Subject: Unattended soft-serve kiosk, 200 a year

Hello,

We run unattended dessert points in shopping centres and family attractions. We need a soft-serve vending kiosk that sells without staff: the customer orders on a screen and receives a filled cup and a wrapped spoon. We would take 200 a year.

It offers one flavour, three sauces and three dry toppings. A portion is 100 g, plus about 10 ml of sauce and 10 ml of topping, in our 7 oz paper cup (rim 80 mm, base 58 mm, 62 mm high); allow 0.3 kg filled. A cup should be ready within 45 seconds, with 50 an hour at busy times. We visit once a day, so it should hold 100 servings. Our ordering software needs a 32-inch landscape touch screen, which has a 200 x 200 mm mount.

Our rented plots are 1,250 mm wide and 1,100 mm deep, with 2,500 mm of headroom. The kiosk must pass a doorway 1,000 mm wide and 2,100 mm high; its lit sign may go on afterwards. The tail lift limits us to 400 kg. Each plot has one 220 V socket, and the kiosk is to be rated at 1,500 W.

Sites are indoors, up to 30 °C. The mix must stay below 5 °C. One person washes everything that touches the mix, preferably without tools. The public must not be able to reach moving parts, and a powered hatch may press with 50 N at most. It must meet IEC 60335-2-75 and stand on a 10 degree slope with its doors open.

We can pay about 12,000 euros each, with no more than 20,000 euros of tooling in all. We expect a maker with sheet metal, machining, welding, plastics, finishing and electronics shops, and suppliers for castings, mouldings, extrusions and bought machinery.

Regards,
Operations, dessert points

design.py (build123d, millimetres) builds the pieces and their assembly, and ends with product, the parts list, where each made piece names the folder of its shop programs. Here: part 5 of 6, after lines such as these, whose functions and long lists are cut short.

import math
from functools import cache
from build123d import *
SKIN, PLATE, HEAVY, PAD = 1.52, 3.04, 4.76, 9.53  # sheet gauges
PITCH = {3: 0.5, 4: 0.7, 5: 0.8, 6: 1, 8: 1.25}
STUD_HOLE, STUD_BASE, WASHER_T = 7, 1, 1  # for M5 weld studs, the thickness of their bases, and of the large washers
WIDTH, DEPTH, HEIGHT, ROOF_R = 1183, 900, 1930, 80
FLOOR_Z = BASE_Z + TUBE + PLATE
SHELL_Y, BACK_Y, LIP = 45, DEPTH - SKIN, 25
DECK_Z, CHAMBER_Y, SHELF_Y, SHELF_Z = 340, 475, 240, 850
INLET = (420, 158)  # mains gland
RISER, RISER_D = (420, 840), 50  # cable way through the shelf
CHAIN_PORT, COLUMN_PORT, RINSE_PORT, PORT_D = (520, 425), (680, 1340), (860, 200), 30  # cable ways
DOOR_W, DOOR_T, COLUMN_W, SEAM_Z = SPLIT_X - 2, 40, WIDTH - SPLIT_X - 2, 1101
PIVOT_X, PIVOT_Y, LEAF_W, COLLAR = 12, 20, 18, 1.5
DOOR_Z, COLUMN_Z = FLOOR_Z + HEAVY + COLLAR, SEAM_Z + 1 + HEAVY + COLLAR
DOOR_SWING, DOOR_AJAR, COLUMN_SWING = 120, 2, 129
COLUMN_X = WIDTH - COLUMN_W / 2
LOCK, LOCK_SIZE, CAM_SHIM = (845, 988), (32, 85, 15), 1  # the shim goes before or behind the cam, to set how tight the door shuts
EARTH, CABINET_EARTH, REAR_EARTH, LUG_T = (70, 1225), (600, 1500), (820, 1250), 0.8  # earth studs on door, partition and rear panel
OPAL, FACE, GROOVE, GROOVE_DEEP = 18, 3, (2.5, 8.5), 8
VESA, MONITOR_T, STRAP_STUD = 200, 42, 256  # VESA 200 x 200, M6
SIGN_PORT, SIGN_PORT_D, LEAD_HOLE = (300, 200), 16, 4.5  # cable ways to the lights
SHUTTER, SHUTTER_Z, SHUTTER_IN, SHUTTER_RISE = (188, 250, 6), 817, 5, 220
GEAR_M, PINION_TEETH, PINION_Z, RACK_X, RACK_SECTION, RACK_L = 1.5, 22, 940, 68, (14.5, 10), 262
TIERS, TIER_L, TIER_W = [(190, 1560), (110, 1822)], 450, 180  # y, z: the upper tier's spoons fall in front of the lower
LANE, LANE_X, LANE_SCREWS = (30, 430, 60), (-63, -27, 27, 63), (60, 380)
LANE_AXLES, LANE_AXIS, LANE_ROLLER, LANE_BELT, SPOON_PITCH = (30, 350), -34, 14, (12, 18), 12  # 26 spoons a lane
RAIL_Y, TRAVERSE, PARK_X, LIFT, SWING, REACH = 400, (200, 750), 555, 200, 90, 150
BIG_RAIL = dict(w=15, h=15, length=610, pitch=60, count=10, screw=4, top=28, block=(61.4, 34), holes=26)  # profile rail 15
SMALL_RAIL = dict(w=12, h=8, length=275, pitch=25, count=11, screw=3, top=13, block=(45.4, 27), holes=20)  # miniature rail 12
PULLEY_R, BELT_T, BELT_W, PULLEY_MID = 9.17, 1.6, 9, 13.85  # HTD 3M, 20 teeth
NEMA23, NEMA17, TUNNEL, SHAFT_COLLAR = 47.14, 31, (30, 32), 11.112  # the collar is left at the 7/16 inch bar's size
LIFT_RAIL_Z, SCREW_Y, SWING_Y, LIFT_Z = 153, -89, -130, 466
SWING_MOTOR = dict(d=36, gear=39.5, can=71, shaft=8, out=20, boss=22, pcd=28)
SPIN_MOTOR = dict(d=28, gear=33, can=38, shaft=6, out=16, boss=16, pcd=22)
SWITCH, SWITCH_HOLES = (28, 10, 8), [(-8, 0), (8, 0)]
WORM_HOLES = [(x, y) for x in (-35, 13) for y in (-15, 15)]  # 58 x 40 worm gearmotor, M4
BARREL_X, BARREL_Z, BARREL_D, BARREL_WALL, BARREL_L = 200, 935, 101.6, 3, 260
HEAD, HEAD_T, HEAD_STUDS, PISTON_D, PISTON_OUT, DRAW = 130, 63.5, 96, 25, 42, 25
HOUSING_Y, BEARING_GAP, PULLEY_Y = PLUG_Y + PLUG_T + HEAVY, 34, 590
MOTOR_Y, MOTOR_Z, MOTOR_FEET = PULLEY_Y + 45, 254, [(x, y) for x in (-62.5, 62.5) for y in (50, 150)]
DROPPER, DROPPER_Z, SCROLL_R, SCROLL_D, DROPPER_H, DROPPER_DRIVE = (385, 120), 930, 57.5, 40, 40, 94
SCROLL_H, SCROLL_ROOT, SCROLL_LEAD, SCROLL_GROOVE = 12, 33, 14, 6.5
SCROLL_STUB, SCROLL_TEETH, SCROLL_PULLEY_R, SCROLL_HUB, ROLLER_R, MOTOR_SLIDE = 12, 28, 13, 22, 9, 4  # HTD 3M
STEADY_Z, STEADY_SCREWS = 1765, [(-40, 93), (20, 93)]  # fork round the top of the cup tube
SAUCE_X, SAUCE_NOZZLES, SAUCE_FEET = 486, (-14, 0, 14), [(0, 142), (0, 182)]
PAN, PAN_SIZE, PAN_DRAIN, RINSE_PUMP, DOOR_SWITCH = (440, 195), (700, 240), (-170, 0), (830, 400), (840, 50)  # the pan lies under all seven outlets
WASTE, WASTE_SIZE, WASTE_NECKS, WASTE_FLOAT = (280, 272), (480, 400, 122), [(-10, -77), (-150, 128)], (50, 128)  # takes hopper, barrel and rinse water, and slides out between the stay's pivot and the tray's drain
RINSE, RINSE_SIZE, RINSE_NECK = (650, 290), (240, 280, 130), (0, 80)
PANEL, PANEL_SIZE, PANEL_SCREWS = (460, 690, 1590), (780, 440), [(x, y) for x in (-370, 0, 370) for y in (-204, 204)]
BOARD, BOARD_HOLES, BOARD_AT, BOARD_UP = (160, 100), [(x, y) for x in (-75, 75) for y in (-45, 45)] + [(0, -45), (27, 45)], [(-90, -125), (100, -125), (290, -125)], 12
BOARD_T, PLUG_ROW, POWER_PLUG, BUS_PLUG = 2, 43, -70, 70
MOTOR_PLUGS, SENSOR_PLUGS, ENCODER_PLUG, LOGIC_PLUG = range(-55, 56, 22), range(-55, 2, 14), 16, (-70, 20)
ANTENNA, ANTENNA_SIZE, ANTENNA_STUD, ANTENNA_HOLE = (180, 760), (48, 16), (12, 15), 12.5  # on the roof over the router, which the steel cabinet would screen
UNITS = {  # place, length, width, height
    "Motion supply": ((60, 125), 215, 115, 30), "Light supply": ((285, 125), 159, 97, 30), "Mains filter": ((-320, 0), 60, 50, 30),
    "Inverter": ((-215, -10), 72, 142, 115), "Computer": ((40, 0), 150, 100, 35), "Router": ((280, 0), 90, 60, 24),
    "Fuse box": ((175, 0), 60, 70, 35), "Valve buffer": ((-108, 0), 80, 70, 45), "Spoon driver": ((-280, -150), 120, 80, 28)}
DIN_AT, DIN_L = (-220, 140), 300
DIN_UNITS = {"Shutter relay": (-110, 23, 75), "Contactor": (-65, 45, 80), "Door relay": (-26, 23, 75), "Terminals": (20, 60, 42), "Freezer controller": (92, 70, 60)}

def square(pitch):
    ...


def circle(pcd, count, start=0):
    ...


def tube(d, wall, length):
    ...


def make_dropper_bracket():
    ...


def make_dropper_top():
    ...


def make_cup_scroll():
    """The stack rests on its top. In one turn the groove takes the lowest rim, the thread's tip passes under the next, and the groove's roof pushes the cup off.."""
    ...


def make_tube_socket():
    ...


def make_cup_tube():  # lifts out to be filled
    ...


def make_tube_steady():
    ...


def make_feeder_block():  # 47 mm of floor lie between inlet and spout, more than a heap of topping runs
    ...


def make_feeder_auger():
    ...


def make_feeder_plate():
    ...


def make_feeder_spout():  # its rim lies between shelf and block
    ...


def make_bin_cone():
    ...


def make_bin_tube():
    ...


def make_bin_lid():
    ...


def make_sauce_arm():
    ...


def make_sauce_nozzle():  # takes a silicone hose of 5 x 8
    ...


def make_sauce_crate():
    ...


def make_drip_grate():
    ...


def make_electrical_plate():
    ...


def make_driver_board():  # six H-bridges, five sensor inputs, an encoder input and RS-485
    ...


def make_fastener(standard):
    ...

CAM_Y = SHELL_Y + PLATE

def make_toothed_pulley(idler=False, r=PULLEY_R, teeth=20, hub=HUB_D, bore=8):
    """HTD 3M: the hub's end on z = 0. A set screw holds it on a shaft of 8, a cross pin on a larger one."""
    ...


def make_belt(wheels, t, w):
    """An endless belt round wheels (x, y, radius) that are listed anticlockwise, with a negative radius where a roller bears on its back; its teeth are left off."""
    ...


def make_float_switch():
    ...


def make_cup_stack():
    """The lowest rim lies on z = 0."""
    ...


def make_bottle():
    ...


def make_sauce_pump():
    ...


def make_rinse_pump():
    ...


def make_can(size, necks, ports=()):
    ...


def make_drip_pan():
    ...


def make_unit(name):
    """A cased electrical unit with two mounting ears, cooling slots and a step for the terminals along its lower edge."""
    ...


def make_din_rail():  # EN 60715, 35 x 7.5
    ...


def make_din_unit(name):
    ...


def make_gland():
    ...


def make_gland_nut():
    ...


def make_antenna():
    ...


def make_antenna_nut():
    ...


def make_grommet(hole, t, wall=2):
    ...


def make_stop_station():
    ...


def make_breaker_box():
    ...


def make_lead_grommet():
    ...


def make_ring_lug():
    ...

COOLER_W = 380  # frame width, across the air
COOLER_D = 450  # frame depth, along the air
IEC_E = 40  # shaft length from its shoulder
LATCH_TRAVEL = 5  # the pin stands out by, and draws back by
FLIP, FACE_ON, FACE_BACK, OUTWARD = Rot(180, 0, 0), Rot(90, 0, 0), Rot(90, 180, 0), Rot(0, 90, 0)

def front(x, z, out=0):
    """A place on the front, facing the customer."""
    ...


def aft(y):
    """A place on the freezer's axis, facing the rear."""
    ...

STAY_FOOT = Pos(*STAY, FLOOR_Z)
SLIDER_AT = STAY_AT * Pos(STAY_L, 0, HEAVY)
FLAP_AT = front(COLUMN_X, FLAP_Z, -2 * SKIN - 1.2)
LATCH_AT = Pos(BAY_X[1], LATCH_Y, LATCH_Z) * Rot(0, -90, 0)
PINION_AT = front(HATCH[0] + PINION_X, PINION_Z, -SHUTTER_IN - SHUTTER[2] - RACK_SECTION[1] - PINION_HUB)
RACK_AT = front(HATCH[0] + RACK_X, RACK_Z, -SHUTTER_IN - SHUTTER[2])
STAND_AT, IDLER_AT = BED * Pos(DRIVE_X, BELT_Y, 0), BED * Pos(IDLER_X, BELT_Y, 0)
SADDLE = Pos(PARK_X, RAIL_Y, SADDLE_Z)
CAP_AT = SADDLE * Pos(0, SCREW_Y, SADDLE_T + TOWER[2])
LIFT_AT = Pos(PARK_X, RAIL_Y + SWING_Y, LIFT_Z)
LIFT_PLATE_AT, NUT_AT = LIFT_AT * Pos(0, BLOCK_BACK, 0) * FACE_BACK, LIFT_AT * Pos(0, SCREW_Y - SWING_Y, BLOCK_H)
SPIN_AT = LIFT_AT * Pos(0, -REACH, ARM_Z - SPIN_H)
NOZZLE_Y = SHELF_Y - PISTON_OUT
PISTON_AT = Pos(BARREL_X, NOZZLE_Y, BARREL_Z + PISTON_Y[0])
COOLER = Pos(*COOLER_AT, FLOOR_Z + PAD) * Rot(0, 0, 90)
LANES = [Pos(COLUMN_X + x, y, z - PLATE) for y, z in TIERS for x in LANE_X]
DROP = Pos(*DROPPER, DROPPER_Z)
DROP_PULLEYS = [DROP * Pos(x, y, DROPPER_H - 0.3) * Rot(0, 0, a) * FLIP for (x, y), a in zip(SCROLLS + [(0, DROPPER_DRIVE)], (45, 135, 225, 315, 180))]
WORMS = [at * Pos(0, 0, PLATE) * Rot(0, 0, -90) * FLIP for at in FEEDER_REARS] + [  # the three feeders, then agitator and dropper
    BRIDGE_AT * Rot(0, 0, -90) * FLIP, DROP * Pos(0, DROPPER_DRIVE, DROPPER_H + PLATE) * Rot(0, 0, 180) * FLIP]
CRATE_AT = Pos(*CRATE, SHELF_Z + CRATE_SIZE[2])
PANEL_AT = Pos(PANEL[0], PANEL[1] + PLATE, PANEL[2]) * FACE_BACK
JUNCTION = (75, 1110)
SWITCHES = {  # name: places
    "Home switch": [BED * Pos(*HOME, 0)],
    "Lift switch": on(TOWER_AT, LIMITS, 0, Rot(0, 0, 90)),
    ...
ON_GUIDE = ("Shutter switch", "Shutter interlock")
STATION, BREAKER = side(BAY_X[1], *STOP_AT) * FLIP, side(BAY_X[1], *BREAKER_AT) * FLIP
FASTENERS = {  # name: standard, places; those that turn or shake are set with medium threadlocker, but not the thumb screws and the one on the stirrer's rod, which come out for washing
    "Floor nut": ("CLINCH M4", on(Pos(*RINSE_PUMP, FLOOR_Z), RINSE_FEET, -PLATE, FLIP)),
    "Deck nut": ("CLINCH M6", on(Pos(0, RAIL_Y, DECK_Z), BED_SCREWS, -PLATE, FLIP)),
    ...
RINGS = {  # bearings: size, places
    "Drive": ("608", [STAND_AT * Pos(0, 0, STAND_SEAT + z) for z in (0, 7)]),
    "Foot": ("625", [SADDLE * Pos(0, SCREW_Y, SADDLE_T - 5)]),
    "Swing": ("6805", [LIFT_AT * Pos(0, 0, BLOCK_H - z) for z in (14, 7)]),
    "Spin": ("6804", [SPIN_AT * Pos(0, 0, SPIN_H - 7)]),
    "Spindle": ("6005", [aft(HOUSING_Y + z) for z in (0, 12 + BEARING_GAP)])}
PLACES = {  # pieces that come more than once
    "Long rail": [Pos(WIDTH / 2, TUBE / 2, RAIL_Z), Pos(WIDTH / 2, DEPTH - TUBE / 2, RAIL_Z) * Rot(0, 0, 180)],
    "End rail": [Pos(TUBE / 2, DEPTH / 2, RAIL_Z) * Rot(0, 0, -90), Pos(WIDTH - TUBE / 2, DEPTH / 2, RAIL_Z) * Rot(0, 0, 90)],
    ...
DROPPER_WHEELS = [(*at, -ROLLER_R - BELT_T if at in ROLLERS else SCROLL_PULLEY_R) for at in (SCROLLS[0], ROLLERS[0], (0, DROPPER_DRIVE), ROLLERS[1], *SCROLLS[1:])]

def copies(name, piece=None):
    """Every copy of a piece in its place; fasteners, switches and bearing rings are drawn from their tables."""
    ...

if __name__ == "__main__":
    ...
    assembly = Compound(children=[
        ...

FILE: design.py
        *copies("Feeder auger", make_feeder_auger()),  # Feeder auger
        *copies("Feeder block", make_feeder_block()),  # Feeder block
        *copies("Feeder plate", make_feeder_plate()),  # Feeder plate
        *copies("Feeder spout", make_feeder_spout()),  # Feeder spout
        *copies("Bin cone", make_bin_cone()),  # Bin cone
        *copies("Bin tube", make_bin_tube()),  # Bin tube
        *copies("Bin lid", make_bin_lid()),  # Bin lid
        DROP * make_dropper_bracket(),  # Dropper bracket-1
        DROP * Pos(0, 0, DROPPER_H) * make_dropper_top(),  # Dropper top-1
        *copies("Cup scroll", make_cup_scroll()),  # Cup scroll
        *copies("Scroll pulley", make_toothed_pulley(r=SCROLL_PULLEY_R, teeth=SCROLL_TEETH, hub=SCROLL_HUB, bore=SCROLL_STUB)),  # Scroll pulley
        DROP_PULLEYS[4] * make_toothed_pulley(r=SCROLL_PULLEY_R, teeth=SCROLL_TEETH),  # Dropper pulley-1
        *copies("Roller post", tube(8, 1.85, DROPPER_H)),  # Roller post
        *copies("Belt roller", tube(2 * ROLLER_R, ROLLER_R - 4.05, 12)),  # Belt roller
        *copies("Dropper post", tube(8, 1.85, DROPPER_H)),  # Dropper post
        DROP * Pos(0, 0, DROPPER_H - 0.3 - PULLEY_MID) * make_belt(DROPPER_WHEELS, BELT_T, BELT_W),  # Dropper belt-1
        DROP * Pos(0, 0, DROPPER_H + PLATE) * make_tube_socket(),  # Tube socket-1
        DROP * Pos(0, 0, DROPPER_H + PLATE + 6) * make_cup_tube(),  # Cup tube-1
        Pos(*DROPPER, STEADY_Z) * make_tube_steady(),  # Tube steady-1
        DROP * Pos(0, 0, SCROLL_H) * make_cup_stack(),  # Cup stack-1
        Pos(SAUCE_X, DROPPER[1], SHELF_Z) * make_sauce_arm(),  # Sauce arm-1
        *copies("Sauce nozzle", make_sauce_nozzle()),  # Sauce nozzle
        *copies("Sauce pump", make_sauce_pump()),  # Sauce pump
        CRATE_AT * make_sauce_crate(),  # Sauce crate-1
        *copies("Sauce bottle", make_bottle()),  # Sauce bottle
        Pos(*PAN, DECK_Z) * make_drip_pan(),  # Drip pan-1
        Pos(*PAN, DECK_Z + 1) * make_drip_grate(),  # Drip grate-1
        Pos(*WASTE, FLOOR_Z) * make_can(WASTE_SIZE, WASTE_NECKS, [WASTE_FLOAT]),  # Waste can-1
        Pos(*WASTE, FLOOR_Z) * Pos(*WASTE_FLOAT, WASTE_SIZE[2]) * make_float_switch(),  # Float switch-1
        Pos(*RINSE, FLOOR_Z) * make_can(RINSE_SIZE, [RINSE_NECK]),  # Rinse can-1
        Pos(*RINSE_PUMP, FLOOR_Z) * make_rinse_pump(),  # Rinse pump-1
        PANEL_AT * make_electrical_plate(),  # Electrical plate-1
        *copies("Driver board", make_driver_board()),  # Driver board
        PANEL_AT * Pos(*DIN_AT, 0) * make_din_rail(),  # Din rail-1
        front(*INLET, -DEPTH) * FLIP * make_gland(),  # Gland-1
        front(*INLET, -BACK_Y) * make_gland_nut(),  # Gland nut-1
        *copies("Grommet", make_grommet(PORT_D, SKIN)),  # Grommet
        *copies("Riser grommet", make_grommet(RISER_D, PLATE)),  # Riser grommet
        Pos(*SIGN_PORT, HEIGHT) * make_grommet(SIGN_PORT_D, SKIN),  # Sign grommet-1
        Pos(*ANTENNA, HEIGHT) * make_antenna(),  # Antenna-1
        Pos(*ANTENNA, HEIGHT - SKIN) * FLIP * make_antenna_nut(),  # Antenna nut-1
        *copies("Lead grommet", make_lead_grommet()),  # Lead grommet
        *copies("Earth washer", tube(10, 2.35, LUG_T)),  # Earth washer
        *copies("Earth lug", make_ring_lug()),  # Earth lug
        PANEL_AT * Pos(*UNITS["Motion supply"][0], 0) * make_unit("Motion supply"),  # Motion supply-1
        PANEL_AT * Pos(*UNITS["Light supply"][0], 0) * make_unit("Light supply"),  # Light supply-1
        PANEL_AT * Pos(*UNITS["Mains filter"][0], 0) * make_unit("Mains filter"),  # Mains filter-1
        PANEL_AT * Pos(*UNITS["Inverter"][0], 0) * make_unit("Inverter"),  # Inverter-1
        PANEL_AT * Pos(*UNITS["Computer"][0], 0) * make_unit("Computer"),  # Computer-1
        PANEL_AT * Pos(*UNITS["Router"][0], 0) * make_unit("Router"),  # Router-1
        PANEL_AT * Pos(*UNITS["Fuse box"][0], 0) * make_unit("Fuse box"),  # Fuse box-1
        PANEL_AT * Pos(*UNITS["Valve buffer"][0], 0) * make_unit("Valve buffer"),  # Valve buffer-1
        PANEL_AT * Pos(*UNITS["Spoon driver"][0], 0) * make_unit("Spoon driver"),  # Spoon driver-1
        PANEL_AT * Pos(DIN_AT[0] + DIN_UNITS["Shutter relay"][0], DIN_AT[1], 0) * make_din_unit("Shutter relay"),  # Shutter relay-1
        PANEL_AT * Pos(DIN_AT[0] + DIN_UNITS["Contactor"][0], DIN_AT[1], 0) * make_din_unit("Contactor"),  # Contactor-1
        PANEL_AT * Pos(DIN_AT[0] + DIN_UNITS["Door relay"][0], DIN_AT[1], 0) * make_din_unit("Door relay"),  # Door relay-1
        PANEL_AT * Pos(DIN_AT[0] + DIN_UNITS["Terminals"][0], DIN_AT[1], 0) * make_din_unit("Terminals"),  # Terminals-1
        PANEL_AT * Pos(DIN_AT[0] + DIN_UNITS["Freezer controller"][0], DIN_AT[1], 0) * make_din_unit("Freezer controller"),  # Freezer controller-1
        STATION * make_stop_station(),  # Stop button-1
        BREAKER * Pos(0, 0, STUD_BASE) * make_breaker_box(),  # Breaker-1
        *copies("Home switch"),  # Home switch
        *copies("Lift switch"),  # Lift switch
        *copies("Swing switch"),  # Swing switch
        *copies("Head switch"),  # Head switch
        *copies("Cup beam"),  # Cup beam
        *copies("Shutter switch"),  # Shutter switch
        *copies("Shutter interlock"),  # Shutter interlock
        *copies("Hand beam"),  # Hand beam
        *copies("Door switch"),  # Door switch
        *copies("Drive inner ring"),  # Drive inner ring
        *copies("Drive outer ring"),  # Drive outer ring
        *copies("Foot inner ring"),  # Foot inner ring
        *copies("Foot outer ring"),  # Foot outer ring
        *copies("Swing inner ring"),  # Swing inner ring
        *copies("Swing outer ring"),  # Swing outer ring
        *copies("Spin inner ring"),  # Spin inner ring
        *copies("Spin outer ring"),  # Spin outer ring
        *copies("Spindle inner ring"),  # Spindle inner ring
        *copies("Spindle outer ring"),  # Spindle outer ring
        *copies("Floor nut"),  # Floor nut
        *copies("Deck nut"),  # Deck nut
        *copies("Shelf nut"),  # Shelf nut
        *copies("Valve nut"),  # Valve nut
        *copies("Back nut"),  # Back nut
        *copies("Bearer nut"),  # Bearer nut
        *copies("Unit nut"),  # Unit nut
        *copies("Socket nut"),  # Socket nut
        *copies("Castor screw"),  # Castor screw
        *copies("Rear screw"),  # Rear screw
        *copies("Blank screw"),  # Blank screw
        *copies("Filter screw"),  # Filter screw
        *copies("Filter panel screw"),  # Filter panel screw
        *copies("Hood screw"),  # Hood screw
        *copies("Breaker stud"),  # Breaker stud
        *copies("Breaker nut"),  # Breaker nut
        *copies("Station screw"),  # Station screw
        *copies("Sign foot screw"),  # Sign foot screw
        *copies("Sign screw"),  # Sign screw
        *copies("Light screw"),  # Light screw
        *copies("Window screw"),  # Window screw
        *copies("Recess screw"),  # Recess screw
        *copies("Side screw"),  # Side screw
        *copies("Door stud"),  # Door stud
        *copies("Earth stud"),  # Earth stud
        *copies("Earth screw"),  # Earth screw
        *copies("Earth nut"),  # Earth nut
        *copies("Guide stud"),  # Guide stud
        *copies("Pane stud"),  # Pane stud
        *copies("Door nut"),  # Door nut
        *copies("Pane nut"),  # Pane nut
        *copies("Monitor screw"),  # Monitor screw
        *copies("Cam screw"),  # Cam screw
        *copies("Stay screw"),  # Stay screw
        *copies("Stay nut"),  # Stay nut
        *copies("Slider screw"),  # Slider screw
        *copies("Steady screw"),  # Steady screw
        *copies("Latch nut"),  # Latch nut
        *copies("Rack screw"),  # Rack screw
        *copies("Pinion set screw"),  # Pinion set screw
        *copies("Shutter motor screw"),  # Shutter motor screw
        *copies("Lane screw"),  # Lane screw
        *copies("Bed screw"),  # Bed screw
        *copies("Track screw"),  # Track screw
        *copies("Stand screw"),  # Stand screw
        *copies("Traverse motor screw"),  # Traverse motor screw
        *copies("Drive set screw"),  # Drive set screw
        *copies("Coupling screw"),  # Coupling screw
        *copies("Slide screw"),  # Slide screw
        *copies("Idler screw"),  # Idler screw
        *copies("Saddle screw"),  # Saddle screw
        *copies("Hanger screw"),  # Hanger screw
        *copies("Belt screw"),  # Belt screw
        *copies("Tower screw"),  # Tower screw
        *copies("Tower pin"),  # Tower pin
        *copies("Lift rail screw"),  # Lift rail screw
        *copies("Lift motor screw"),  # Lift motor screw
        *copies("Cover screw"),  # Cover screw
        *copies("Carriage screw"),  # Carriage screw
        *copies("Block screw"),  # Block screw
        *copies("Lead nut screw"),  # Lead nut screw
        *copies("Swing motor screw"),  # Swing motor screw
        *copies("Bearing cap screw"),  # Bearing cap screw
        *copies("Swing stop"),  # Swing stop
        *copies("Swing set screw"),  # Swing set screw
        *copies("Arm screw"),  # Arm screw
        *copies("Spin motor screw"),  # Spin motor screw
        *copies("Spin housing screw"),  # Spin housing screw
        *copies("Spin set screw"),  # Spin set screw
        *copies("Nest screw"),  # Nest screw
        *copies("Freezer screw"),  # Freezer screw
        *copies("Housing pin"),  # Housing pin
        *copies("Housing screw"),  # Housing screw
        *copies("Pulley screw"),  # Pulley screw
        *copies("Motor pulley screw"),  # Motor pulley screw
        *copies("Head stud"),  # Head stud
        *copies("Stud nut"),  # Stud nut
        *copies("Actuator screw"),  # Actuator screw
        *copies("Lid stud"),  # Lid stud
        *copies("Lid nut"),  # Lid nut
        *copies("Valve screw"),  # Valve screw
        *copies("Case side screw"),  # Case side screw
        *copies("Nozzle screw"),  # Nozzle screw
        *copies("Case screw"),  # Case screw
        *copies("Motor bolt"),  # Motor bolt
        *copies("Pad nut"),  # Pad nut
        *copies("Jack nut"),  # Jack nut
        *copies("Motor nut"),  # Motor nut
        *copies("Cooler screw"),  # Cooler screw
        *copies("Feeder motor screw"),  # Feeder motor screw
        *copies("Agitator screw"),  # Agitator screw
        *copies("Dropper motor screw"),  # Dropper motor screw
        *copies("Hub set screw"),  # Hub set screw
        *copies("Agitator set screw"),  # Agitator set screw
        *copies("Feeder plate screw"),  # Feeder plate screw
        *copies("Feeder screw"),  # Feeder screw
        *copies("Scroll pin"),  # Scroll pin
        *copies("Dropper set screw"),  # Dropper set screw
        *copies("Post screw"),  # Post screw
        *copies("Socket screw"),  # Socket screw
        *copies("Dropper screw"),  # Dropper screw
        *copies("Sauce arm screw"),  # Sauce arm screw
        *copies("Crate screw"),  # Crate screw
        *copies("Pump screw"),  # Pump screw
        *copies("Rinse pump screw"),  # Rinse pump screw
        *copies("Panel screw"),  # Panel screw
        *copies("Unit screw"),  # Unit screw
        *copies("Standoff"),  # Standoff
        *copies("Board screw"),  # Board screw
        *copies("Switch screw"),  # Switch screw
        *copies("Shutter switch screw"),  # Shutter switch screw
    ])


    # ======== The product ========

    def each(*names):
        """All copies of these pieces; a name with its number stands for that copy."""
        return [c for name in names for c in ([name] if name[-1].isdigit() else [f"{name}-{k + 1}" for k in range(len(PLACES.get(name, [0])))])]

    def screws_of(switch):
        owners = [name for name in SWITCHES if name not in ON_GUIDE for _ in SWITCHES[name] for _ in SWITCH_HOLES]
        return [copy for copy, name in zip(each("Switch screw"), owners) if name == switch]

    def made(material, finish, *names):
        return {name: {"folder": name.lower().replace(" ", "_"), "material": material, "finish": finish} for name in names}

    def bought(what, material, finish, grams, **more):
        return {"bought": what, "material": material, "finish": finish, "grams": grams, **more}

    def tapped(m, points, z0, z1):
        return [{"male": False, "d": m, "pitch": PITCH[m], "from": [x, y, z0], "to": [x, y, z1]} for x, y in points]

    def thread(male, d, pitch, z0, z1):
        return [{"male": male, "d": d, "pitch": pitch, "from": [0, 0, z0], "to": [0, 0, z1]}]

    def fastener(standard):
        if standard[0].isupper():
            return {"bought": standard, "finish": "stainless"}
        length = int(standard.split("x")[1])
        if standard.startswith("thumb"):
            return bought(f"knurled thumb screw M4 x {length}, head 16, A2", INOX, "stainless", 10, threads=thread(True, 4, 0.7, 0, -length))
        return bought(f"spot-weld stud M5 x {length} on a base of 20, A2", INOX, "stainless", 0.15 * length + 2.4, threads=thread(True, 5, 0.8, STUD_BASE, length))

    def join(kind, a, *others):
        """Joins each copy of the others to a."""
        return [[c, each(a)[0], kind] for c in each(*others)]

    def pair(kind, a, b):
        """Joins like-numbered copies."""
        return [[p, q, kind] for p, q in zip(each(a), each(b))]

    def put(names, way, travel=60, **more):
        return {"put": each(*names.split(", ")) if names[0] != "@" else [names], "from": list(way), "travel": travel, **more}

    def first(name):
        return {"put": each(*name.split(", "))}

    def along(name, *path):
        return {"put": each(*name.split(", ")) if name[0] != "@" else [name], "path": [list(move) for move in path]}

    def fix(*names, by=()):
        """Screws and nuts go in along their own axes; inside the cabinet, by names the way out."""
        steps = []
        for name in names:
            for copy in each(name):
                piece, number = copy.rsplit("-", 1)
                way = [round(v, 4) + 0.0 for v in Plane(PLACES[piece][int(number) - 1]).z_dir]
                if steps and steps[-1]["from"] == way and steps[-1]["put"][0].startswith(piece + "-"):
                    steps[-1]["put"].append(copy)
                else:
                    steps.append({"put": [copy], "from": way, "travel": round(make_fastener(FASTENERS[piece][0]).bounding_box().size.Z + 8)})
        return [along(", ".join(step["put"]), *by) for step in steps] if by else steps

    def group(name, *steps):
        return {"group": name, "steps": [s for step in steps for s in (step if isinstance(step, list) else [step])]}

    def joint(name, kind, base, frame, axis, span=None, **more):
        return {"name": name, "type": kind, "on": base, "moves": name, "at": list(frame.position), "axis": list(axis), **({"range": list(span)} if span else {}), **more}

    def drive(name, by, rated, peak, speed):
        return {"joint": name, "by": each(*by), "rated": rated, "peak": peak, "speed": speed}

    def lead(d, *way, finish="black rubber"):
        """A cable through corner points, rounded at each; a body's name holds for the points after it."""
        points, body = [], "frame"
        for item in way:
            if isinstance(item, str):
                body = item
            else:
                points.append((body, Vector(item)))
        through = []
        for k, (body, p) in enumerate(points):
            legs = [p - points[k - 1][1]] * (k > 0) + [q - p for _, q in points[k + 1:k + 2]]
            back = min(5 * d + 4, *(leg.length * 0.48 for leg in legs)) * (len(legs) - 1)
            for leg, sign in zip(legs, (-1, 1)):
                through.append([body, [round(v, 2) for v in p + leg.normalized() * back * sign], [round(v, 3) for v in leg.normalized()]])
        return {"d": d, "finish": finish, "through": through}

    def on_panel(u, v, h):
        return PANEL[0] - u, PANEL[1] + PLATE + h, PANEL[2] + v

    def terminal(name, du=0, edge=-1):
        """Panel coordinates of a terminal on a unit, or on driver board 0, 1 or 2."""
        if name in UNITS:
            (u, v), _, w, h = UNITS[name]
            return u + du, v - w / 2 + 6, h - 10
        if name in DIN_UNITS:
            u, _, h = DIN_UNITS[name]
            return DIN_AT[0] + u + du, DIN_AT[1] + 33 * edge, 0.7 * h
        return BOARD_AT[name][0] + du, BOARD_AT[name][1] + PLUG_ROW * edge, BOARD_UP - PLATE + BOARD_T

    def jumper(d, a, b, h=75, finish="black rubber"):
        return lead(d, on_panel(*a), on_panel(*a[:2], h), on_panel(*b[:2], h), on_panel(*b), finish=finish)

    def leaving(start, x, y=790, z=1345):
        """From a terminal down to the cable run below the plate, and along it to x."""
        u, v, h = start
        y = max(y, PANEL[1] + h + 35)
        return on_panel(*start), (PANEL[0] - u, y, PANEL[2] + v), (PANEL[0] - u, y, z), (x, y, z)

    def down(start, dx, dy, z, out=0):
        """From a terminal down the riser to z."""
        return *leaving(start, RISER[0] + dx, RISER[1] + dy + out)[:3], (RISER[0] + dx, RISER[1] + dy, 1150), (RISER[0] + dx, RISER[1] + dy, z)

    def ported(start, k, x, z):
        """From a terminal down the riser, round the beater's belt and through the chamber back."""
        return *down(start, 6 * k - 9, -8, z), (350 + 7 * k, 800, z), (350 + 7 * k, 540 + 7 * k, z), (x, 540 + 7 * k, z), (x, CHAMBER_Y - 20, z)

    def fused(k):
        return terminal("Fuse box", 4 * k - 20)

    def lid_lead(d, start, x, rise, *way):
        """To a plug on the hopper's lid, with a loop that lets the lid lift off."""
        return lead(d, *leaving(start, x), (x, 645, 1345), (x, 645, rise), (*way[0][:2], rise), *way)

    def output(board, k):
        return terminal(board, MOTOR_PLUGS[k])

    def sensor(board, k):
        return terminal(board, SENSOR_PLUGS[k], 1)

    def door_lead(d, *way):
        """From the junction box along the inside of the main door."""
        return lead(d, "door", (JUNCTION[0] + 10, SKIN + 26, JUNCTION[1]), (JUNCTION[0] + 10, 50, JUNCTION[1]), *way)

    def light_lead(at, *way, back=GROOVE_DEEP - 2):
        return door_lead(2.5, *way, (at[0], 22, at[1]), (at[0], -back, at[1]))

    UP, DOWN, LEFT, RIGHT, FORE, AFT = (0, 0, 1), (0, 0, -1), (-1, 0, 0), (1, 0, 0), (0, -1, 0), (0, 1, 0)
    INOX, STEEL, ALU, ACETAL = "stainless steel 304", "mild steel S235", "aluminium 6061-T6", "acetal (POM)"
    PINK, BLUE, MAUVE, LIT, COPPER, SILICONE = "#f2789f paint", "#0b55c4 paint", "#c9668c plastic", "#ffffff plastic", "copper", "white rubber"
    WORM_30, WORM_60 = "DC motor with worm gearbox 5840, 24 V 0.6 A, 30 rpm, 1.8 N m", "DC motor with worm gearbox 5840, 24 V 0.6 A, 60 rpm, 1 N m"
    RAIL_15, RAIL_12 = "profile rail and carriage 15, standard, 610 long, 11.4 kN", "profile rail and carriage miniature 12, long, 275 long, 3.72 kN"
    STEPPER, SCREW_MOTOR = "NEMA stepper motor 23, 56 x 56, shaft 8, 1.2 N m", "lead screw stepper motor 17 x 48, 1.7 A, Tr8 x 4, 350 long, end turned to 5"
    PLANET_36, PLANET_28 = "DC motor with planetary gearbox 36, 100:1, 24 V 1 A, 3 N m, with encoder", "DC motor with planetary gearbox 28, 50:1, 24 V 0.35 A, 0.6 N m"
    IEC, FRIDGE = "IEC foot motor 80 B3, 0.55 kW, 1400 rpm, 230 V in delta", "refrigeration condensing unit R449A, non-flammable, 230 V, 1050 W at -10 C, with pressure switches"
    ACTUATOR, CASTOR = "electric linear actuator 24 V, 300 N, 20 mm/s, stroke 25, with end switches", "levelling castor 60, plate 73 x 73, 250 kg"
    DOOR_LOCK, PLUNGER, HINGE = "quarter-turn vending machine lock, double-D body 22 x 19", "index plunger M10x1, pin 5, travel 5, no rest position", "stop hinge 120 long, stainless, opens 70 degrees"
    PULLEY, IDLER = "timing pulley HTD 3M, 20 teeth, 9 mm belt, bore 8", "toothed idler pulley HTD 3M, 20 teeth, with ball bearings, bore 5"
    ROLLER, SPOON_LANE = "plain idler roller 18 x 12 with ball bearings, on a post 8 x 40", "vending lane 430 long with slit gripper belt, home contact and geared DC motor 24 V 0.2 A"
    PULLEY_THREAD = [{"male": False, "d": 3, "pitch": 0.5, "from": [4, 0, 3.75], "to": [9, 0, 3.75]}]
    FILL_SWING = math.degrees(math.acos((RAIL_Y + SWING_Y - NOZZLE_Y) / REACH))
    FILL_X = BARREL_X + REACH * math.sin(math.radians(FILL_SWING)) - PARK_X
    LUG_AT, FORK = SKIN + STUD_BASE + LUG_T + 2, (COLUMN_X, COLUMN_PORT[0] + 10, TIERS[0][1] - 120)
    TO_LOCK, TO_SLIDER = ((0, 30, 0), (-40, 0, 340), (0, 900, 0)), ((0, 0, 300), (-120, 55, 0), (0, 0, 850), (0, 900, 0))
    LIQUID_AT, SUCTION_AT = [tuple((COOLER * Pos(x * (COOLER_W / 2 - 13), COOLER_D / 2, z)).position) for x, z in ((-1, 80), (1, 140))]
    LIGHTS = ("Screen", "Window", "Hatch", "Recess", "Side")
    SWING_AT_Y, PORT_Z = RAIL_Y + SWING_Y, SHELF_Z + 14

    def light(name):
        return [group(f"{name} light", first(f"{name} frame"), put(f"{name} strip", LEFT if name == "Side" else AFT), put(f"{name} face", RIGHT if name == "Side" else FORE)),
                put(f"@{name} light", RIGHT if name == "Side" else FORE)]

    def feeder(k):
        screws = [f"Feeder motor screw-{4 * k - n}" for n in range(4)]
        return [group(f"feeder drive {k}", first(f"Feeder plate-{k}"), put(f"Gearmotor-{k}, Gearmotor shaft-{k}", AFT), fix(*screws), put(f"Feeder auger-{k}", FORE), fix(f"Hub set screw-{k}")),
                group(f"feeder {k}", first(f"Feeder block-{k}"), put(f"@feeder drive {k}", AFT, 160), fix(f"Feeder plate screw-{2 * k - 1}", f"Feeder plate screw-{2 * k}")),
                along(f"Feeder spout-{k}", (0, 0, 50), (0, -500, 0)), along(f"@feeder {k}", (0, 0, 50), (0, -500, 0)), *fix(f"Feeder screw-{2 * k - 1}", f"Feeder screw-{2 * k}", by=((0, 0, -50), (0, -400, 0))),
                group(f"bin {k}", first(f"Bin cone-{k}"), put(f"Bin tube-{k}", UP)), along(f"@bin {k}", (0, 0, 30), (0, -500, 0)), along(f"Bin lid-{k}", (0, 0, 30), (0, -500, 0))]

    product = {
        "name": "Soft-serve ice cream vending kiosk",
        "yearly": 200,
        "pieces": {  # chamber back, chain trough, nuts, pins, studs and earth points are masked while the cabinet is powder coated
            **made(STEEL, PINK, "Long rail", "End rail", "Cross rail", "Castor pad", "Floor", "Motor pad", "Cooler pad"),
            **made(INOX, PINK, "Left wall", "Right wall", "Roof", "Header", "Mullion", "Back wall", "Partition", "Deck", "Shelf", "Panel bearer", "Spoon tier", "Spoon chute", "Hinge leaf", "Column leaf", "Hinge lug", "Main door", "Door stile", "Door corner", "Sign foot"),
            **made(INOX, BLUE, "Column door", "Column front", "Blanking plate", "Spoon flap", "Latch tab"),
            **made(INOX, "stainless", "Chamber back", "Chain trough", "Hinge pin", "Door stay", "Stay bush", "Stay slider", "Lock cam", "Screen strap", "Shutter bridge", "Pickup hood", "Hood roof", "Hood floor", "Drive shaft", "Idler slide", "Belt plate", "Tower cover", "Chain anchor", "Bearing cap", "Swing hub", "Spin spindle",
                   "Freezer front", "Freezer back", "Barrel", "Barrel plug", "Feed tube", "Beater shaft", "Beater spider", "Beater spindle", "Pulley washer", "Motor washer", "Freezer case", "Case side", "Belt guard", "Hopper trough", "Hopper end", "Hopper lid",
                   "Agitator", "Agitator bridge", "Feeder auger", "Feeder plate", "Dropper bracket", "Dropper top", "Tube steady", "Sauce arm", "Sauce nozzle", "Sauce crate", "Drip grate"),
            **made(ALU, "aluminium", "Track bed", "Saddle", "Belt block", "Tower", "Tower cap", "Lift plate", "Lift block", "Arm", "Spin housing", "Spindle housing", "Bearing spacer", "Spindle spacer", "Pulley spacer", "Tube socket"),
            **made(ALU, "black anodised aluminium", "Drive stand"), **made("aluminium 5052-H32", "aluminium", "Electrical plate"), **made("aluminium 5052-H32", PINK, "Rear panel", "Filter panel"),
            **made("brass C360", "brass", "Shutter pinion"), **made("copper", COPPER, "Evaporator", "Hopper loop"),
            **made(ACETAL, "white plastic", "Shutter guide", "Shutter rack", "Cup nest", "Dispensing head", "Draw piston", "Star nozzle", "Scraper blade", "Beater pusher", "Air tube", "Fill cap", "Feeder block", "Feeder spout", "Bin lid", "Cup scroll"),
            **made("acrylic", LIT, *[f"{name} frame" for name in LIGHTS], "Cone light", "Short plaque", "Long plaque", "Sign left face", "Sign cone face", "Sign right face", "Bin cone"),
            **made("acrylic", MAUVE, "Screen face", "Hatch face", "Recess face"), **made("acrylic", "#1873cf plastic", "Window face"), **made("acrylic", "#9aa3ab plastic", "Side face"),
            **made("acrylic", "#74b4d4 plastic", "Sign board"), **made("acrylic", "#e3bccb plastic", "Shutter"),
            **made("PC", "clear", "Window pane"), **made("acrylic", "clear", "Rack pane", "Side pane", "Cup tube", "Bin tube"), **made("FR4", "green", "Driver board"),
            **{name: fastener(standard) for name, (standard, _) in FASTENERS.items()},
            **{name: {**fastener(FASTENERS[name][0]), "material": "hardened stainless steel"} for name in ("Deck nut", "Shelf nut", "Valve nut", "Back nut", "Bearer nut", "Socket nut")},  # the kind for stainless sheet, to 90 HRB
            **{f"{name} {ring} ring": {"bought": f"BEARING {size}"} for name, (size, _) in RINGS.items() for ring in ("inner", "outer")},
            **{name: bought("coded magnetic safety switch 24 V, 28 x 10 x 8" if name in ("Door switch", "Shutter interlock", "Head switch") else "photoelectric sensor 24 V, reflective, 28 x 10 x 8", "ABS", "black plastic", 8) for name in SWITCHES},
            **{name: bought(f"coded magnet for a safety switch, 28 x 10 x 8, {fixing}", "ABS", "black plastic", 6) for name, fixing in (("Door magnet", "potted, to glue on or for two M3 screws"), ("Shutter magnet", "self-adhesive"))},
            **{f"{name} washer": bought("large washer ISO7093 M5, 15 x 1", "stainless steel", "stainless", 1.2) for name in ("Cam", "Door", "Pane")}, "Window washer": bought("large washer ISO7093 M4, 12 x 1", "stainless steel", "stainless", 0.8),
            "Door seal": bought("hollow sponge door seal 6 x 7, self-adhesive, 4.5 m", "EPDM foam", "black rubber", 90), "Door sweep": bought("door sweep 4 x 6, self-adhesive, 892 long", "rubber EPDM", "black rubber", 25),
            "Spoon lane": bought(SPOON_LANE, "ABS", "#f3d9a0 plastic", 480, threads=tapped(4, [(0, y) for y in LANE_SCREWS], 0, -6.5)), "Spoon belt": bought(SPOON_LANE, "foam", "white rubber", 40), "Spoon roller": bought(SPOON_LANE, ACETAL, "white plastic", 20),
            "Stay shim": bought("shim ring DIN 988 8 x 14 x 0.5", "steel", "steel", 0.4), "Cam shim": bought("shim ring DIN 988 12 x 18 x 1", "steel", "steel", 1.1),
            **{f"{name} strip": bought("LED strip 12 V 5 W a metre, 5 wide, self-adhesive", "polyimide", LIT, 25) for name in LIGHTS},
            **{name: bought("LED module 12 V 2 W, 70 x 16 x 6", "PC", LIT, 9) for name in ("Door LED", "Sign LED")},
            "Lamp bar": bought("LED bar 12 V 3 W, 140 long, sealed", "aluminium", LIT, 30), "Wall lamp": bought("LED puck 12 V 1 W, 32 x 8, sealed, self-adhesive", "aluminium", LIT, 10),
            "Castor body": bought(CASTOR, "aluminium", "#c9c7bd paint", 620), "Castor wheel": bought(CASTOR, "PA6", "dark grey plastic", 70),
            "Door bumper": {"bought": "FOOT 10x5"},
            "Latch body": bought(PLUNGER, "zinc steel", "zinc steel", 10, threads=thread(True, 10, 1, -1, -17)), "Latch plunger": bought(PLUNGER, "steel", "black", 10),
            "Lock case": bought(DOOR_LOCK, "zinc", "chrome", 260, threads=thread(True, 22, 1.5, 0, -DOOR_T)), "Lock barrel": bought(DOOR_LOCK, "zinc", "chrome", 80, threads=thread(False, 5, 0.8, 0.2 - CAM_Y - HEAVY, 12 - CAM_Y - HEAVY)),
            "Lock nut": bought("panel nut M22 x 1.5", "brass", "nickel", 9, threads=thread(False, 22, 1.5, 0, 4)),
            "Monitor": bought("open-frame touch monitor 32 inch, 12 V 40 W, VESA 200", "glass and steel", "#16222a plastic", 9500, threads=tapped(6, square(VESA), -MONITOR_T, 10 - MONITOR_T)),
            "Speaker": bought("speaker 50 mm, 8 ohm, 5 W", "steel", "black", 90), "Door junction": bought("junction box with plugs, a fuse for each lead and a 0.3 A current limiter, 60 x 80 x 26, self-adhesive", "ABS", "grey plastic", 80),
            "Flap hinge": bought(HINGE, INOX, BLUE, 25), "Flap leaf": bought(HINGE, INOX, BLUE, 25),
            "Shutter motor": bought(WORM_60, "zinc alloy", "zinc alloy", 390, threads=tapped(4, WORM_HOLES, 0, -6)), "Shutter motor shaft": bought(WORM_60, "steel", "steel", 19),
            "Gearmotor": bought(WORM_30, "zinc alloy", "zinc alloy", 390, threads=tapped(4, WORM_HOLES, 0, -6)), "Gearmotor shaft": bought(WORM_30, "steel", "steel", 19),
            "Track rail": bought(RAIL_15, "bearing steel", "ground steel", 885), "Track carriage": bought(RAIL_15, "bearing steel", "ground steel", 180, threads=tapped(4, square(BIG_RAIL["holes"]), 28, 22.5)),
            "Lift rail": bought(RAIL_12, "bearing steel", "ground steel", 180), "Lift carriage": bought(RAIL_12, "bearing steel", "ground steel", 54, threads=tapped(3, square(SMALL_RAIL["holes"]), 13, 8.5)),
            "Track buffer": bought("rubber buffer 20 x 24, stud M6", "rubber", "black rubber", 14, threads=thread(True, 6, 1, 0, -10)),
            "Drive pulley": bought(PULLEY, "aluminium", "aluminium", 11, threads=PULLEY_THREAD), "Dropper pulley": bought("timing pulley HTD 3M, 28 teeth, 9 mm belt, bore 8", "aluminium", "aluminium", 20, threads=PULLEY_THREAD),
            "Scroll pulley": bought("timing pulley HTD 3M, 28 teeth, 9 mm belt, bore 12, cross hole 3", "aluminium", "aluminium", 19), "Roller post": bought(ROLLER, "steel", "steel", 11), "Belt roller": bought(ROLLER, "aluminium", "aluminium", 8),
            **{name: bought(f"{kind} coupling 25 x 30, bores 8, for set screws M4", "aluminium", "aluminium", 32, threads=[{"male": False, "d": 4, "pitch": 0.7, "from": [4, 0, z], "to": [12.5, 0, z]} for z in (6, 24)])
               for name, kind in (("Drive coupling", "beam"), ("Agitator coupling", "rigid"))},
            "Idler sleeve": bought(IDLER, "steel", "steel", 5), "Idler pulley": bought(IDLER, "aluminium", "aluminium", 10),
            "Traverse motor": bought(STEPPER, "steel", "black paint", 680), "Traverse motor shaft": bought(STEPPER, "steel", "steel", 20),
            "Traverse belt": bought("timing belt HTD 3M, 9 wide, open, cut to 1620", "rubber", "black rubber", 40, flexible=True),
            "Dropper belt": bought("timing belt HTD 3M, 9 wide, endless, 495 long", "rubber", "black rubber", 12, flexible=True),
            "Beater belt": bought("timing belt HTD 5M, 25 wide, endless, 1895 long", "rubber", "black rubber", 190, flexible=True),
            "Lift motor": bought(SCREW_MOTOR, "steel", "black paint", 350, threads=tapped(3, square(NEMA17), 0, 6)), "Lead screw": bought(SCREW_MOTOR, "stainless steel", "steel", 115), "Lead nut": bought(SCREW_MOTOR, "brass", "brass", 13),
            "Swing motor": bought(PLANET_36, "steel", "steel", 409, threads=tapped(3, circle(SWING_MOTOR["pcd"], 4, 45), 0, -6)), "Swing motor shaft": bought(PLANET_36, "steel", "steel", 11),
            "Spin motor": bought(PLANET_28, "steel", "steel", 190, threads=tapped(3, circle(SPIN_MOTOR["pcd"], 4, 45), 0, -6)), "Spin motor shaft": bought(PLANET_28, "steel", "steel", 5),
            "Spin seal": bought("shaft seal 22 x 32 x 5", "rubber NBR", "black rubber", 3), "Barrel seal": bought("cup seal for a beater shaft of 22, food grade", "silicone", SILICONE, 7),
            "Cup": bought("paper cup 7 oz, rim 80", "card", "white", 5, prop=True), "Cup stack": bought("paper cups 7 oz, stack of 115", "card", "white", 575, prop=True),
            "Expansion valve": bought("thermostatic expansion valve R449A, solder ends", "brass", "brass", 160), "Solenoid valve": bought("refrigerant solenoid valve, normally shut, coil 230 V 10 W, solder ends", "brass", "brass", 330),
            "Pressure regulator": bought("evaporator pressure regulator with check valve, set to -4 C, solder ends", "brass", "brass", 350), "Freezer foam": bought("two-part polyurethane foam resin, 40 g a litre", "foam", "#e8dcae plastic", 550),
            "Drain nipple": bought("hose nipple M6 for a 6 mm hose", "stainless steel", "stainless", 4, threads=thread(True, 6, 1, 0, -6)), "Draw pin": bought("knurled thumb screw M5 x 25 with a plain shank", "stainless steel", "stainless", 12, threads=thread(True, 5, 0.8, -18, -25)),
            "Key": bought("parallel key DIN 6885 A 8 x 7 x 28", "steel C45", "steel", 11),
            "Beater pulley": bought("timing pulley HTD 5M, 180 teeth, 25 mm belt, bore 25, keyway", "aluminium", "aluminium", 1700), "Motor pulley": bought("timing pulley HTD 5M, 24 teeth, 25 mm belt, bore 19, keyway", "steel", "steel", 240),
            "Beater motor": bought(IEC, "aluminium", "grey paint", 6460), "Beater motor cowl": bought(IEC, "mild steel", "black paint", 285),
            "Beater motor shaft": bought(IEC, "steel C45", "steel", 2755, threads=[{"male": False, "d": 6, "pitch": 1, "from": [0, 0, IEC_E], "to": [0, 0, IEC_E - 12]}]),
            "Condenser": bought(FRIDGE, "zinc steel", "zinc steel", 10350), "Condenser fan": bought(FRIDGE, "aluminium", "aluminium", 152), "Compressor": bought(FRIDGE, STEEL, "black steel", 13000), "Cooler pipes": bought(FRIDGE, "copper", COPPER, 498),
            "Air filter": bought("mesh air filter in a frame, 184 x 890", "PP", "black plastic", 260),
            **{f"{name} ring": {"bought": f"ORING {size}", "material": "silicone"} for name, size in (("Head", "104x3"), ("Piston", "21x2.5"), ("Nose", "13x2.5"), ("Nozzle", "21x2.5"), ("Air", "15x2.5"))},
            "Star knob": bought("star knob 38, M8", "PA6", "white plastic", 22, threads=thread(False, 8, 1.25, 0, 22)),
            "Actuator": bought(ACTUATOR, "aluminium", "aluminium", 620), "Actuator rod": bought(ACTUATOR, "stainless steel", "stainless", 70),
            "Probe": bought("level and temperature probe, NTC 10k, drop-in", "stainless steel", "stainless", 30), "Dropper post": bought("aluminium spacer 8 x 4.3 x 40", "aluminium", "aluminium", 4),
            "Sauce bottle": bought("sauce bottle 1.1 litres with dip tube", "HDPE", "#7a3b2a plastic", 75), "Sauce pump": bought("peristaltic pump 24 V 8 W, 150 ml/min", "PA6", "#2a62b8 plastic", 150),
            "Drip pan": bought("drip tray 700 x 240 x 40 with drain", INOX, "stainless", 1500), "Waste can": bought("canister 22 litres, flat, with two necks", "HDPE", "white plastic", 1000), "Rinse can": bought("canister 8 litres, upright", "HDPE", "white plastic", 480),
            "Float switch": bought("float switch 24 V, drop-in, with plug", "PP", "white plastic", 25), "Spray nozzle": bought("360 degree spray nozzle 3 l/min, drop-in, with a quick hose coupling", "stainless steel", "stainless", 35),
            "Rinse pump": bought("diaphragm pump 24 V 30 W, 3 l/min", "PP", "black plastic", 520),
            "Motion supply": bought("switching power supply 24 V 350 W, with mounting ears", "aluminium", "aluminium", 760), "Light supply": bought("switching power supply 12 V 150 W, with mounting ears", "aluminium", "aluminium", 480),
            "Mains filter": bought("mains filter 250 V 16 A", "steel", "nickel", 190), "Inverter": bought("frequency inverter 230 V one phase, 0.75 kW, RS-485", "ABS V0", "dark grey plastic", 900),
            "Computer": bought("Android vending computer 12 V 15 W with MDB and RS-485", "aluminium", "black paint", 520), "Router": bought("4G and Wi-Fi router 12 V 4 W, with SMA sockets for an external antenna", "aluminium", "black paint", 160),
            "Antenna": bought("4G and Wi-Fi puck antenna 48 x 16, IP67, stud M12 x 1, twin coaxial lead with SMA plugs", "ASA", "black plastic", 45, threads=thread(True, ANTENNA_STUD[0], 1, 0, -ANTENNA_STUD[1])),
            "Antenna nut": bought("panel nut M12 x 1", "brass", "nickel", 5, threads=thread(False, ANTENNA_STUD[0], 1, 0, 4)),
            "Din rail": bought("DIN rail 35 x 7.5, 300 long", "zinc steel", "zinc steel", 100),
            "Fuse box": bought("blade fuse box, 10 ways on 12 V and 4 separate ones on 24 V, 1 to 10 A", "PC V0", "black plastic", 130), "Spoon driver": bought("motor driver module 24 V, 8 channels of 0.5 A, RS-485", "ABS V0", "grey plastic", 140),
            "Valve buffer": bought("capacitor fail-safe module for an actuator, 24 V 0.5 F", "ABS V0", "grey plastic", 280), "Shutter relay": bought("safety relay 24 V, contacts 10 A", "PC V0", "yellow plastic", 150),
            "Breaker": bought("residual-current circuit breaker with overload trip, 230 V 16 A 30 mA type F, in a box IP65", "PC V0", "white plastic", 420), "Contactor": bought("contactor 230 V 9 A, coil 230 V", "PC V0", "grey plastic", 320),
            "Stop button": bought("emergency stop button and service key switch in their box, 24 V, two NC contacts", "PC V0", "red plastic", 260),
            "Door relay": bought("safety relay 24 V, contacts 16 A", "PC V0", "yellow plastic", 170), "Terminals": bought("terminal blocks 2.5 mm2 with earth, set of 10", "PA6 V0", "grey plastic", 110),
            "Freezer controller": bought("two-zone refrigeration controller 230 V, two NTC inputs, three relay outputs, RS-485", "PC V0", "dark grey plastic", 220),
            "Gland": bought("cable gland M20 with cord grip", "PA6", "black plastic", 11, threads=thread(True, 20, 1.5, 0, -10)), "Gland nut": bought("lock nut M20 x 1.5", "PA6", "black plastic", 2, threads=thread(False, 20, 1.5, 0, 5)),
            "Grommet": bought("rubber grommet for a 30 mm hole", "rubber", "black rubber", 3), "Riser grommet": bought("rubber grommet for a 50 mm hole", "rubber", "black rubber", 6),
            "Sign grommet": bought("rubber grommet for a 16 mm hole", "rubber EPDM", "black rubber", 1), "Lead grommet": bought("miniature grommet for a 4.5 mm hole", "rubber", "black rubber", 0.1),
            "Agitator seal": bought("shaft grommet with a 7.4 bore for a 12 mm hole, food grade", "silicone", SILICONE, 1),
            "Earth washer": bought("serrated lock washer DIN 6798 A 5.3", "stainless steel", "stainless", 0.3), "Earth lug": bought("crimp ring terminal M5, 2.5 mm2", "copper", "nickel", 1.5)},
        "bodies": {
            "frame": ["Floor-1"],
            "traverse": each("Track carriage", "Saddle", "Saddle screw", "Belt block", "Belt plate", "Belt screw", "Hanger screw", "Tower", "Tower screw", "Tower pin", "Tower cover", "Cover screw", "Chain anchor", "Tower cap",
                             "Lift rail", "Lift rail screw", "Lift motor", "Lift motor screw", "Foot outer ring", "Lift switch", *screws_of("Lift switch")),
            "lift": each("Lift carriage", "Carriage screw", "Lift plate", "Block screw", "Lift block", "Lead nut", "Lead nut screw", "Swing motor", "Swing motor screw", "Swing outer ring", "Bearing cap", "Bearing cap screw", "Swing stop", "Swing switch", *screws_of("Swing switch")),
            "swing": each("Swing motor shaft", "Swing hub", "Swing set screw", "Swing inner ring", "Arm", "Arm screw", "Spin housing", "Spin housing screw", "Spin motor", "Spin motor screw", "Spin outer ring", "Spin seal"),
            "spin": each("Spin motor shaft", "Spin spindle", "Spin set screw", "Spin inner ring", "Cup nest", "Nest screw", "Cup"),
            "traverse rotor": each("Traverse motor shaft", "Drive coupling", "Coupling screw", "Drive shaft", "Drive inner ring", "Drive pulley", "Drive set screw"), "idler": each("Idler pulley"),
            "lift rotor": each("Lead screw", "Foot inner ring"),
            "draw": each("Draw piston", "Piston ring", "Nose ring", "Draw pin", "Actuator rod"),
            "beater": each("Beater shaft", "Beater spider", "Beater pusher", "Scraper blade", "Barrel seal", "Beater spindle", "Spindle inner ring", "Spindle spacer", "Pulley spacer", "Key", "Beater pulley", "Pulley washer", "Pulley screw"),
            "beater rotor": each("Beater motor shaft", "Motor pulley", "Motor washer", "Motor pulley screw"),
            **{f"feeder {k}": [f"{name}-{k}" for name in ("Gearmotor shaft", "Feeder auger", "Hub set screw")] for k in (1, 2, 3)},
            "agitator": each("Gearmotor shaft-4", "Agitator coupling", "Agitator set screw", "Agitator"),
            "dropper": each("Gearmotor shaft-5", "Dropper pulley", "Dropper set screw"), **{f"roller {k}": [f"Belt roller-{k}"] for k in (1, 2)},
            **{f"scroll {k}": [f"{name}-{k}" for name in ("Cup scroll", "Scroll pulley", "Scroll pin")] for k in (1, 2, 3, 4)},
            **{f"spoon {k + 1}": [roller] for k, roller in enumerate(each("Spoon roller"))},
            "door": each("Main door", "Door stile", "Door sweep", "Door corner-1", "Hinge lug-1", "Hinge lug-2", "Earth stud-1", "Earth washer-1", "Earth lug-1", "Earth nut-1", *each("Lead grommet")[:6], "Door stud", "Guide stud", "Door washer", "Door nut", "Monitor", "Monitor screw", "Screen strap", "Speaker", "Door junction", "Door magnet-1", "Lock case", "Lock nut",
                         *[f"{name} {part}" for name in LIGHTS[:3] for part in ("frame", "face", "strip")], "Window pane", "Window washer", "Window screw", "Light screw", "Cone light", "Short plaque", "Long plaque", "Door LED",
                         "Shutter guide", "Shutter bridge", "Shutter motor", "Shutter motor screw", "Shutter switch", "Shutter interlock", "Shutter switch screw"),
            "lock": each("Lock barrel", "Cam shim", "Lock cam", "Cam washer", "Cam screw"), "stay": each("Door stay", "Stay slider", "Slider screw"),
            "shutter": each("Shutter", "Shutter rack", "Rack screw", "Shutter magnet"), "shutter rotor": each("Shutter motor shaft", "Shutter pinion", "Pinion set screw"),
            "column door": each("Column door", "Door corner-2", "Hinge lug-3", "Hinge lug-4", "Latch tab", "Pane stud", "Pane washer", "Pane nut", "Rack pane", "Recess frame", "Recess face", "Recess strip", "Recess screw", "Lead grommet-7", "Flap hinge"),
            "latch": each("Latch plunger"), "flap": each("Spoon flap", "Flap leaf")},
        "joins": [
            # MIG welds on the base, TIG stitch welds on the stainless sheet, studs by spot or stud welding
            *join("weld", "Long rail-1", "End rail", "Cross rail", "Castor pad-1", "Castor pad-2", "Floor"), *join("weld", "Long rail-2", "End rail", "Cross rail", "Castor pad-3", "Castor pad-4", "Floor"),
            *join("weld", "End rail-1", "Castor pad-1", "Castor pad-4", "Floor"), *join("weld", "End rail-2", "Castor pad-2", "Castor pad-3", "Floor"),
            *join("weld", "Floor", "Motor pad", "Cooler pad", "Left wall", "Right wall", "Back wall", "Partition", "Chamber back", "Hinge leaf-1"),
            *join("weld", "Left wall", "Chamber back", "Deck", "Shelf", "Panel bearer", "Roof", "Back wall"), *join("weld", "Right wall", "Roof", "Back wall", "Column leaf", "Column front"), *join("weld", "Mullion", "Column front"),
            *join("weld", "Partition", "Chamber back", "Deck", "Shelf", "Panel bearer", "Mullion", "Spoon tier", "Spoon chute", "Roof", "Back wall"),
            *join("weld", "Header", "Roof", "Mullion", "Hinge leaf-2", "Hinge leaf-3"), *join("weld", "Roof", "Back wall"), *join("weld", "Chamber back", "Deck", "Chain trough"),
            *join("weld", "Main door", "Door stile", "Door corner-1", "Hinge lug-1", "Hinge lug-2", "Door stud", "Guide stud", "Earth stud-1"), *join("weld", "Partition", "Earth stud-2", "Breaker stud"),
            *join("weld", "Column door", "Door corner-2", "Hinge lug-3", "Hinge lug-4", "Latch tab", "Pane stud", "Flap hinge"), *join("weld", "Spoon flap", "Flap leaf"), *join("weld", "Pickup hood", "Hood roof", "Hood floor"),
            *join("weld", "Barrel", "Freezer front", "Barrel plug", "Feed tube"), *join("weld", "Beater shaft", "Beater spider"),
            *join("weld", "Hopper trough", "Hopper end", "Feed tube", "Freezer case"), *join("weld", "Freezer case", "Freezer front", "Lid stud"), *join("weld", "Sauce arm", "Sauce nozzle"),
            *join("solder", "Evaporator", "Barrel", "Expansion valve-1"), *join("solder", "Hopper loop", "Hopper trough", "Expansion valve-2", "Pressure regulator"),
            *[j for name in LIGHTS for j in join("glue", f"{name} frame", f"{name} face", f"{name} strip")],
            *join("glue", "Sign board", "Sign left face", "Sign cone face", "Sign right face", "Sign LED"),
            ["Door LED-1", "Cone light-1", "glue"], ["Door LED-2", "Short plaque-1", "glue"], ["Door LED-3", "Long plaque-1", "glue"], ["Lamp bar-1", "Shelf-1", "glue"], ["Lamp bar-2", "Roof-1", "glue"],
            *join("glue", "Mullion", "Door bumper"), *join("glue", "Door seal", "Left wall", "Header", "Mullion"), *join("glue", "Main door", "Door junction", "Door magnet-1", "Door sweep"), *join("glue", "Shutter", "Shutter magnet"),
            *join("glue", "Left wall", "Wall lamp"), *join("glue", "Freezer foam", "Barrel", "Hopper trough"), *pair("glue", "Bin tube", "Bin cone"),
            *pair("press", "Hinge pin", "Hinge leaf"), *join("press", "Column leaf", "Hinge pin-4"), *join("press", "Drive stand", "Drive outer ring"), *join("press", "Drive shaft", "Drive inner ring"), *join("press", "Saddle", "Foot outer ring"), *join("press", "Lead screw", "Foot inner ring"),
            *join("press", "Lift block", "Swing outer ring", "Swing stop"), *join("press", "Swing hub", "Swing inner ring"), *join("press", "Spin housing", "Spin outer ring"), *join("press", "Spin spindle", "Spin inner ring"), *join("press", "Arm", "Spin seal"),
            *join("press", "Spindle housing", "Spindle outer ring"), *join("press", "Beater spindle", "Spindle inner ring"), *join("press", "Barrel plug", "Housing pin"), *join("press", "Tower", "Tower pin"), *pair("press", "Scroll pin", "Scroll pulley"),
            *join("press", "Floor", "Floor nut"), *join("press", "Deck", "Deck nut"), *join("press", "Shelf", "Shelf nut", "Valve nut"), *join("press", "Back wall", "Back nut"), *join("press", "Electrical plate", "Standoff", "Unit nut"), *join("press", "Dropper top", "Socket nut"),
            *[[nut, f"Panel bearer-{k % 2 + 1}", "press"] for k, nut in enumerate(each("Bearer nut"))],
            *join("snap", "Din rail", *DIN_UNITS),
            *join("rests", "Hopper lid", "Probe", "Spray nozzle", "Fill cap"), *join("rests", "Waste can", "Float switch"), *pair("rests", "Bin cone", "Feeder block"), *pair("rests", "Bin lid", "Bin tube"), *join("rests", "Shelf", "Sauce bottle"), *join("rests", "Cup nest", "Cup"),
            *join("rests", "Feed tube", "Air tube"), *join("rests", "Tube socket", "Cup tube"), *join("rests", "Deck", "Drip pan"), *join("rests", "Drip pan", "Drip grate"), *join("rests", "Floor", "Waste can", "Rinse can")],
        "joints": [
            joint("traverse", "slide", "frame", SADDLE, RIGHT, (TRAVERSE[0] - PARK_X, TRAVERSE[1] - PARK_X)),
            joint("lift", "slide", "traverse", LIFT_PLATE_AT, UP, (0, LIFT)),
            joint("swing", "hinge", "lift", LIFT_AT, UP, (-SWING, SWING)),
            joint("spin", "hinge", "swing", SPIN_AT, UP),
            joint("traverse rotor", "hinge", "frame", STAND_AT, UP), joint("idler", "hinge", "frame", IDLER_AT, UP), joint("lift rotor", "hinge", "traverse", CAP_AT, UP),
            joint("draw", "slide", "frame", PISTON_AT, UP, (0, DRAW)),
            joint("beater", "hinge", "frame", aft(HOUSING_Y), AFT), joint("beater rotor", "hinge", "frame", Pos(BARREL_X, MOTOR_Y, MOTOR_Z), AFT),
            *[joint(f"feeder {k + 1}", "hinge", "frame", WORMS[k], AFT) for k in range(3)],
            joint("agitator", "hinge", "frame", WORMS[3], UP), joint("dropper", "hinge", "frame", WORMS[4], UP),
            *[joint(f"scroll {k + 1}", "hinge", "frame", DROP_PULLEYS[k], UP) for k in range(4)], *[joint(f"roller {k + 1}", "hinge", "frame", at, UP) for k, at in enumerate(PLACES["Belt roller"])],
            *[joint(f"spoon {k + 1}", "hinge", "frame", at * Pos(0, LANE_AXLES[1], LANE_AXIS), LEFT) for k, at in enumerate(LANES)],
            joint("door", "hinge", "frame", Pos(PIVOT_X, PIVOT_Y, DOOR_Z), DOWN, (0, DOOR_SWING), after={"lock": 90}),  # it lifts off its pins only when just ajar, with the slider's screw out
            joint("stay", "hinge", "frame", STAY_FOOT, UP),
            joint("lock", "hinge", "door", front(*LOCK), AFT, (0, 90), holds_by=each("Lock case", "Lock barrel")),
            joint("shutter", "slide", "door", RACK_AT, UP, (0, SHUTTER_RISE)), joint("shutter rotor", "hinge", "door", PINION_AT, FORE),
            joint("latch", "slide", "frame", LATCH_AT, LEFT, (0, LATCH_TRAVEL)),
            joint("column door", "hinge", "frame", Pos(WIDTH - PIVOT_X, PIVOT_Y, COLUMN_Z), UP, (0, COLUMN_SWING), after={"latch": LATCH_TRAVEL}, lifts_off=True),
            joint("flap", "hinge", "column door", FLAP_AT, RIGHT, (0, 70), holds_by="hand")],
        "loops": [{"between": ["door", "stay"], "type": "slot", "at": list(SLIDER_AT.position), "axis": list(UP), "along": list(RIGHT)}],
        "bends": [["Door seal-1", "Main door-1"], ["Door seal-1", "Door corner-1"]],
        "stops": [
            {"joint": "traverse", "at": TRAVERSE[0] - PARK_X, "between": ["Track carriage-1", "Track buffer-1"]}, {"joint": "traverse", "at": TRAVERSE[1] - PARK_X, "between": ["Track carriage-1", "Track buffer-2"]},
            {"joint": "draw", "at": 0, "between": each("Draw piston", "Star nozzle")},
            {"joint": "door", "at": 0, "between": ["Main door-1", "Door bumper-1"]}, {"joint": "door", "at": DOOR_SWING, "between": ["Main door-1", "Stay slider-1"]},
            {"joint": "column door", "at": 0, "between": ["Column door-1", "Door bumper-3"]}, {"joint": "column door", "at": COLUMN_SWING, "between": ["Column door-1", "Hinge leaf-3"]},
            {"joint": "flap", "at": 0, "between": each("Spoon flap", "Column door")}],
        "couples": [
            {"follows": "traverse rotor", "drive": "traverse", "ratio": 6, "between": each("Drive pulley", "Belt plate"), "belt": "Traverse belt-1"},
            {"follows": "idler", "drive": "traverse rotor", "between": each("Idler pulley", "Drive pulley"), "belt": "Traverse belt-1"},
            {"follows": "lift rotor", "drive": "lift", "ratio": -90, "between": each("Lead screw", "Lead nut"), "unit": True},
            {"follows": "beater rotor", "drive": "beater", "between": each("Motor pulley", "Beater pulley"), "belt": "Beater belt-1"},
            *[{"follows": f"scroll {k}", "drive": "dropper", "between": [f"Scroll pulley-{k}", "Dropper pulley-1"], "belt": "Dropper belt-1"} for k in (1, 2, 3, 4)],
            *[{"follows": f"roller {k}", "drive": "dropper", "between": [f"Belt roller-{k}", "Dropper pulley-1"], "belt": "Dropper belt-1", "crossed": True} for k in (1, 2)],
            {"follows": "shutter rotor", "drive": "shutter", "ratio": 360 / (math.pi * GEAR_M * PINION_TEETH), "between": each("Shutter pinion", "Shutter rack")}],
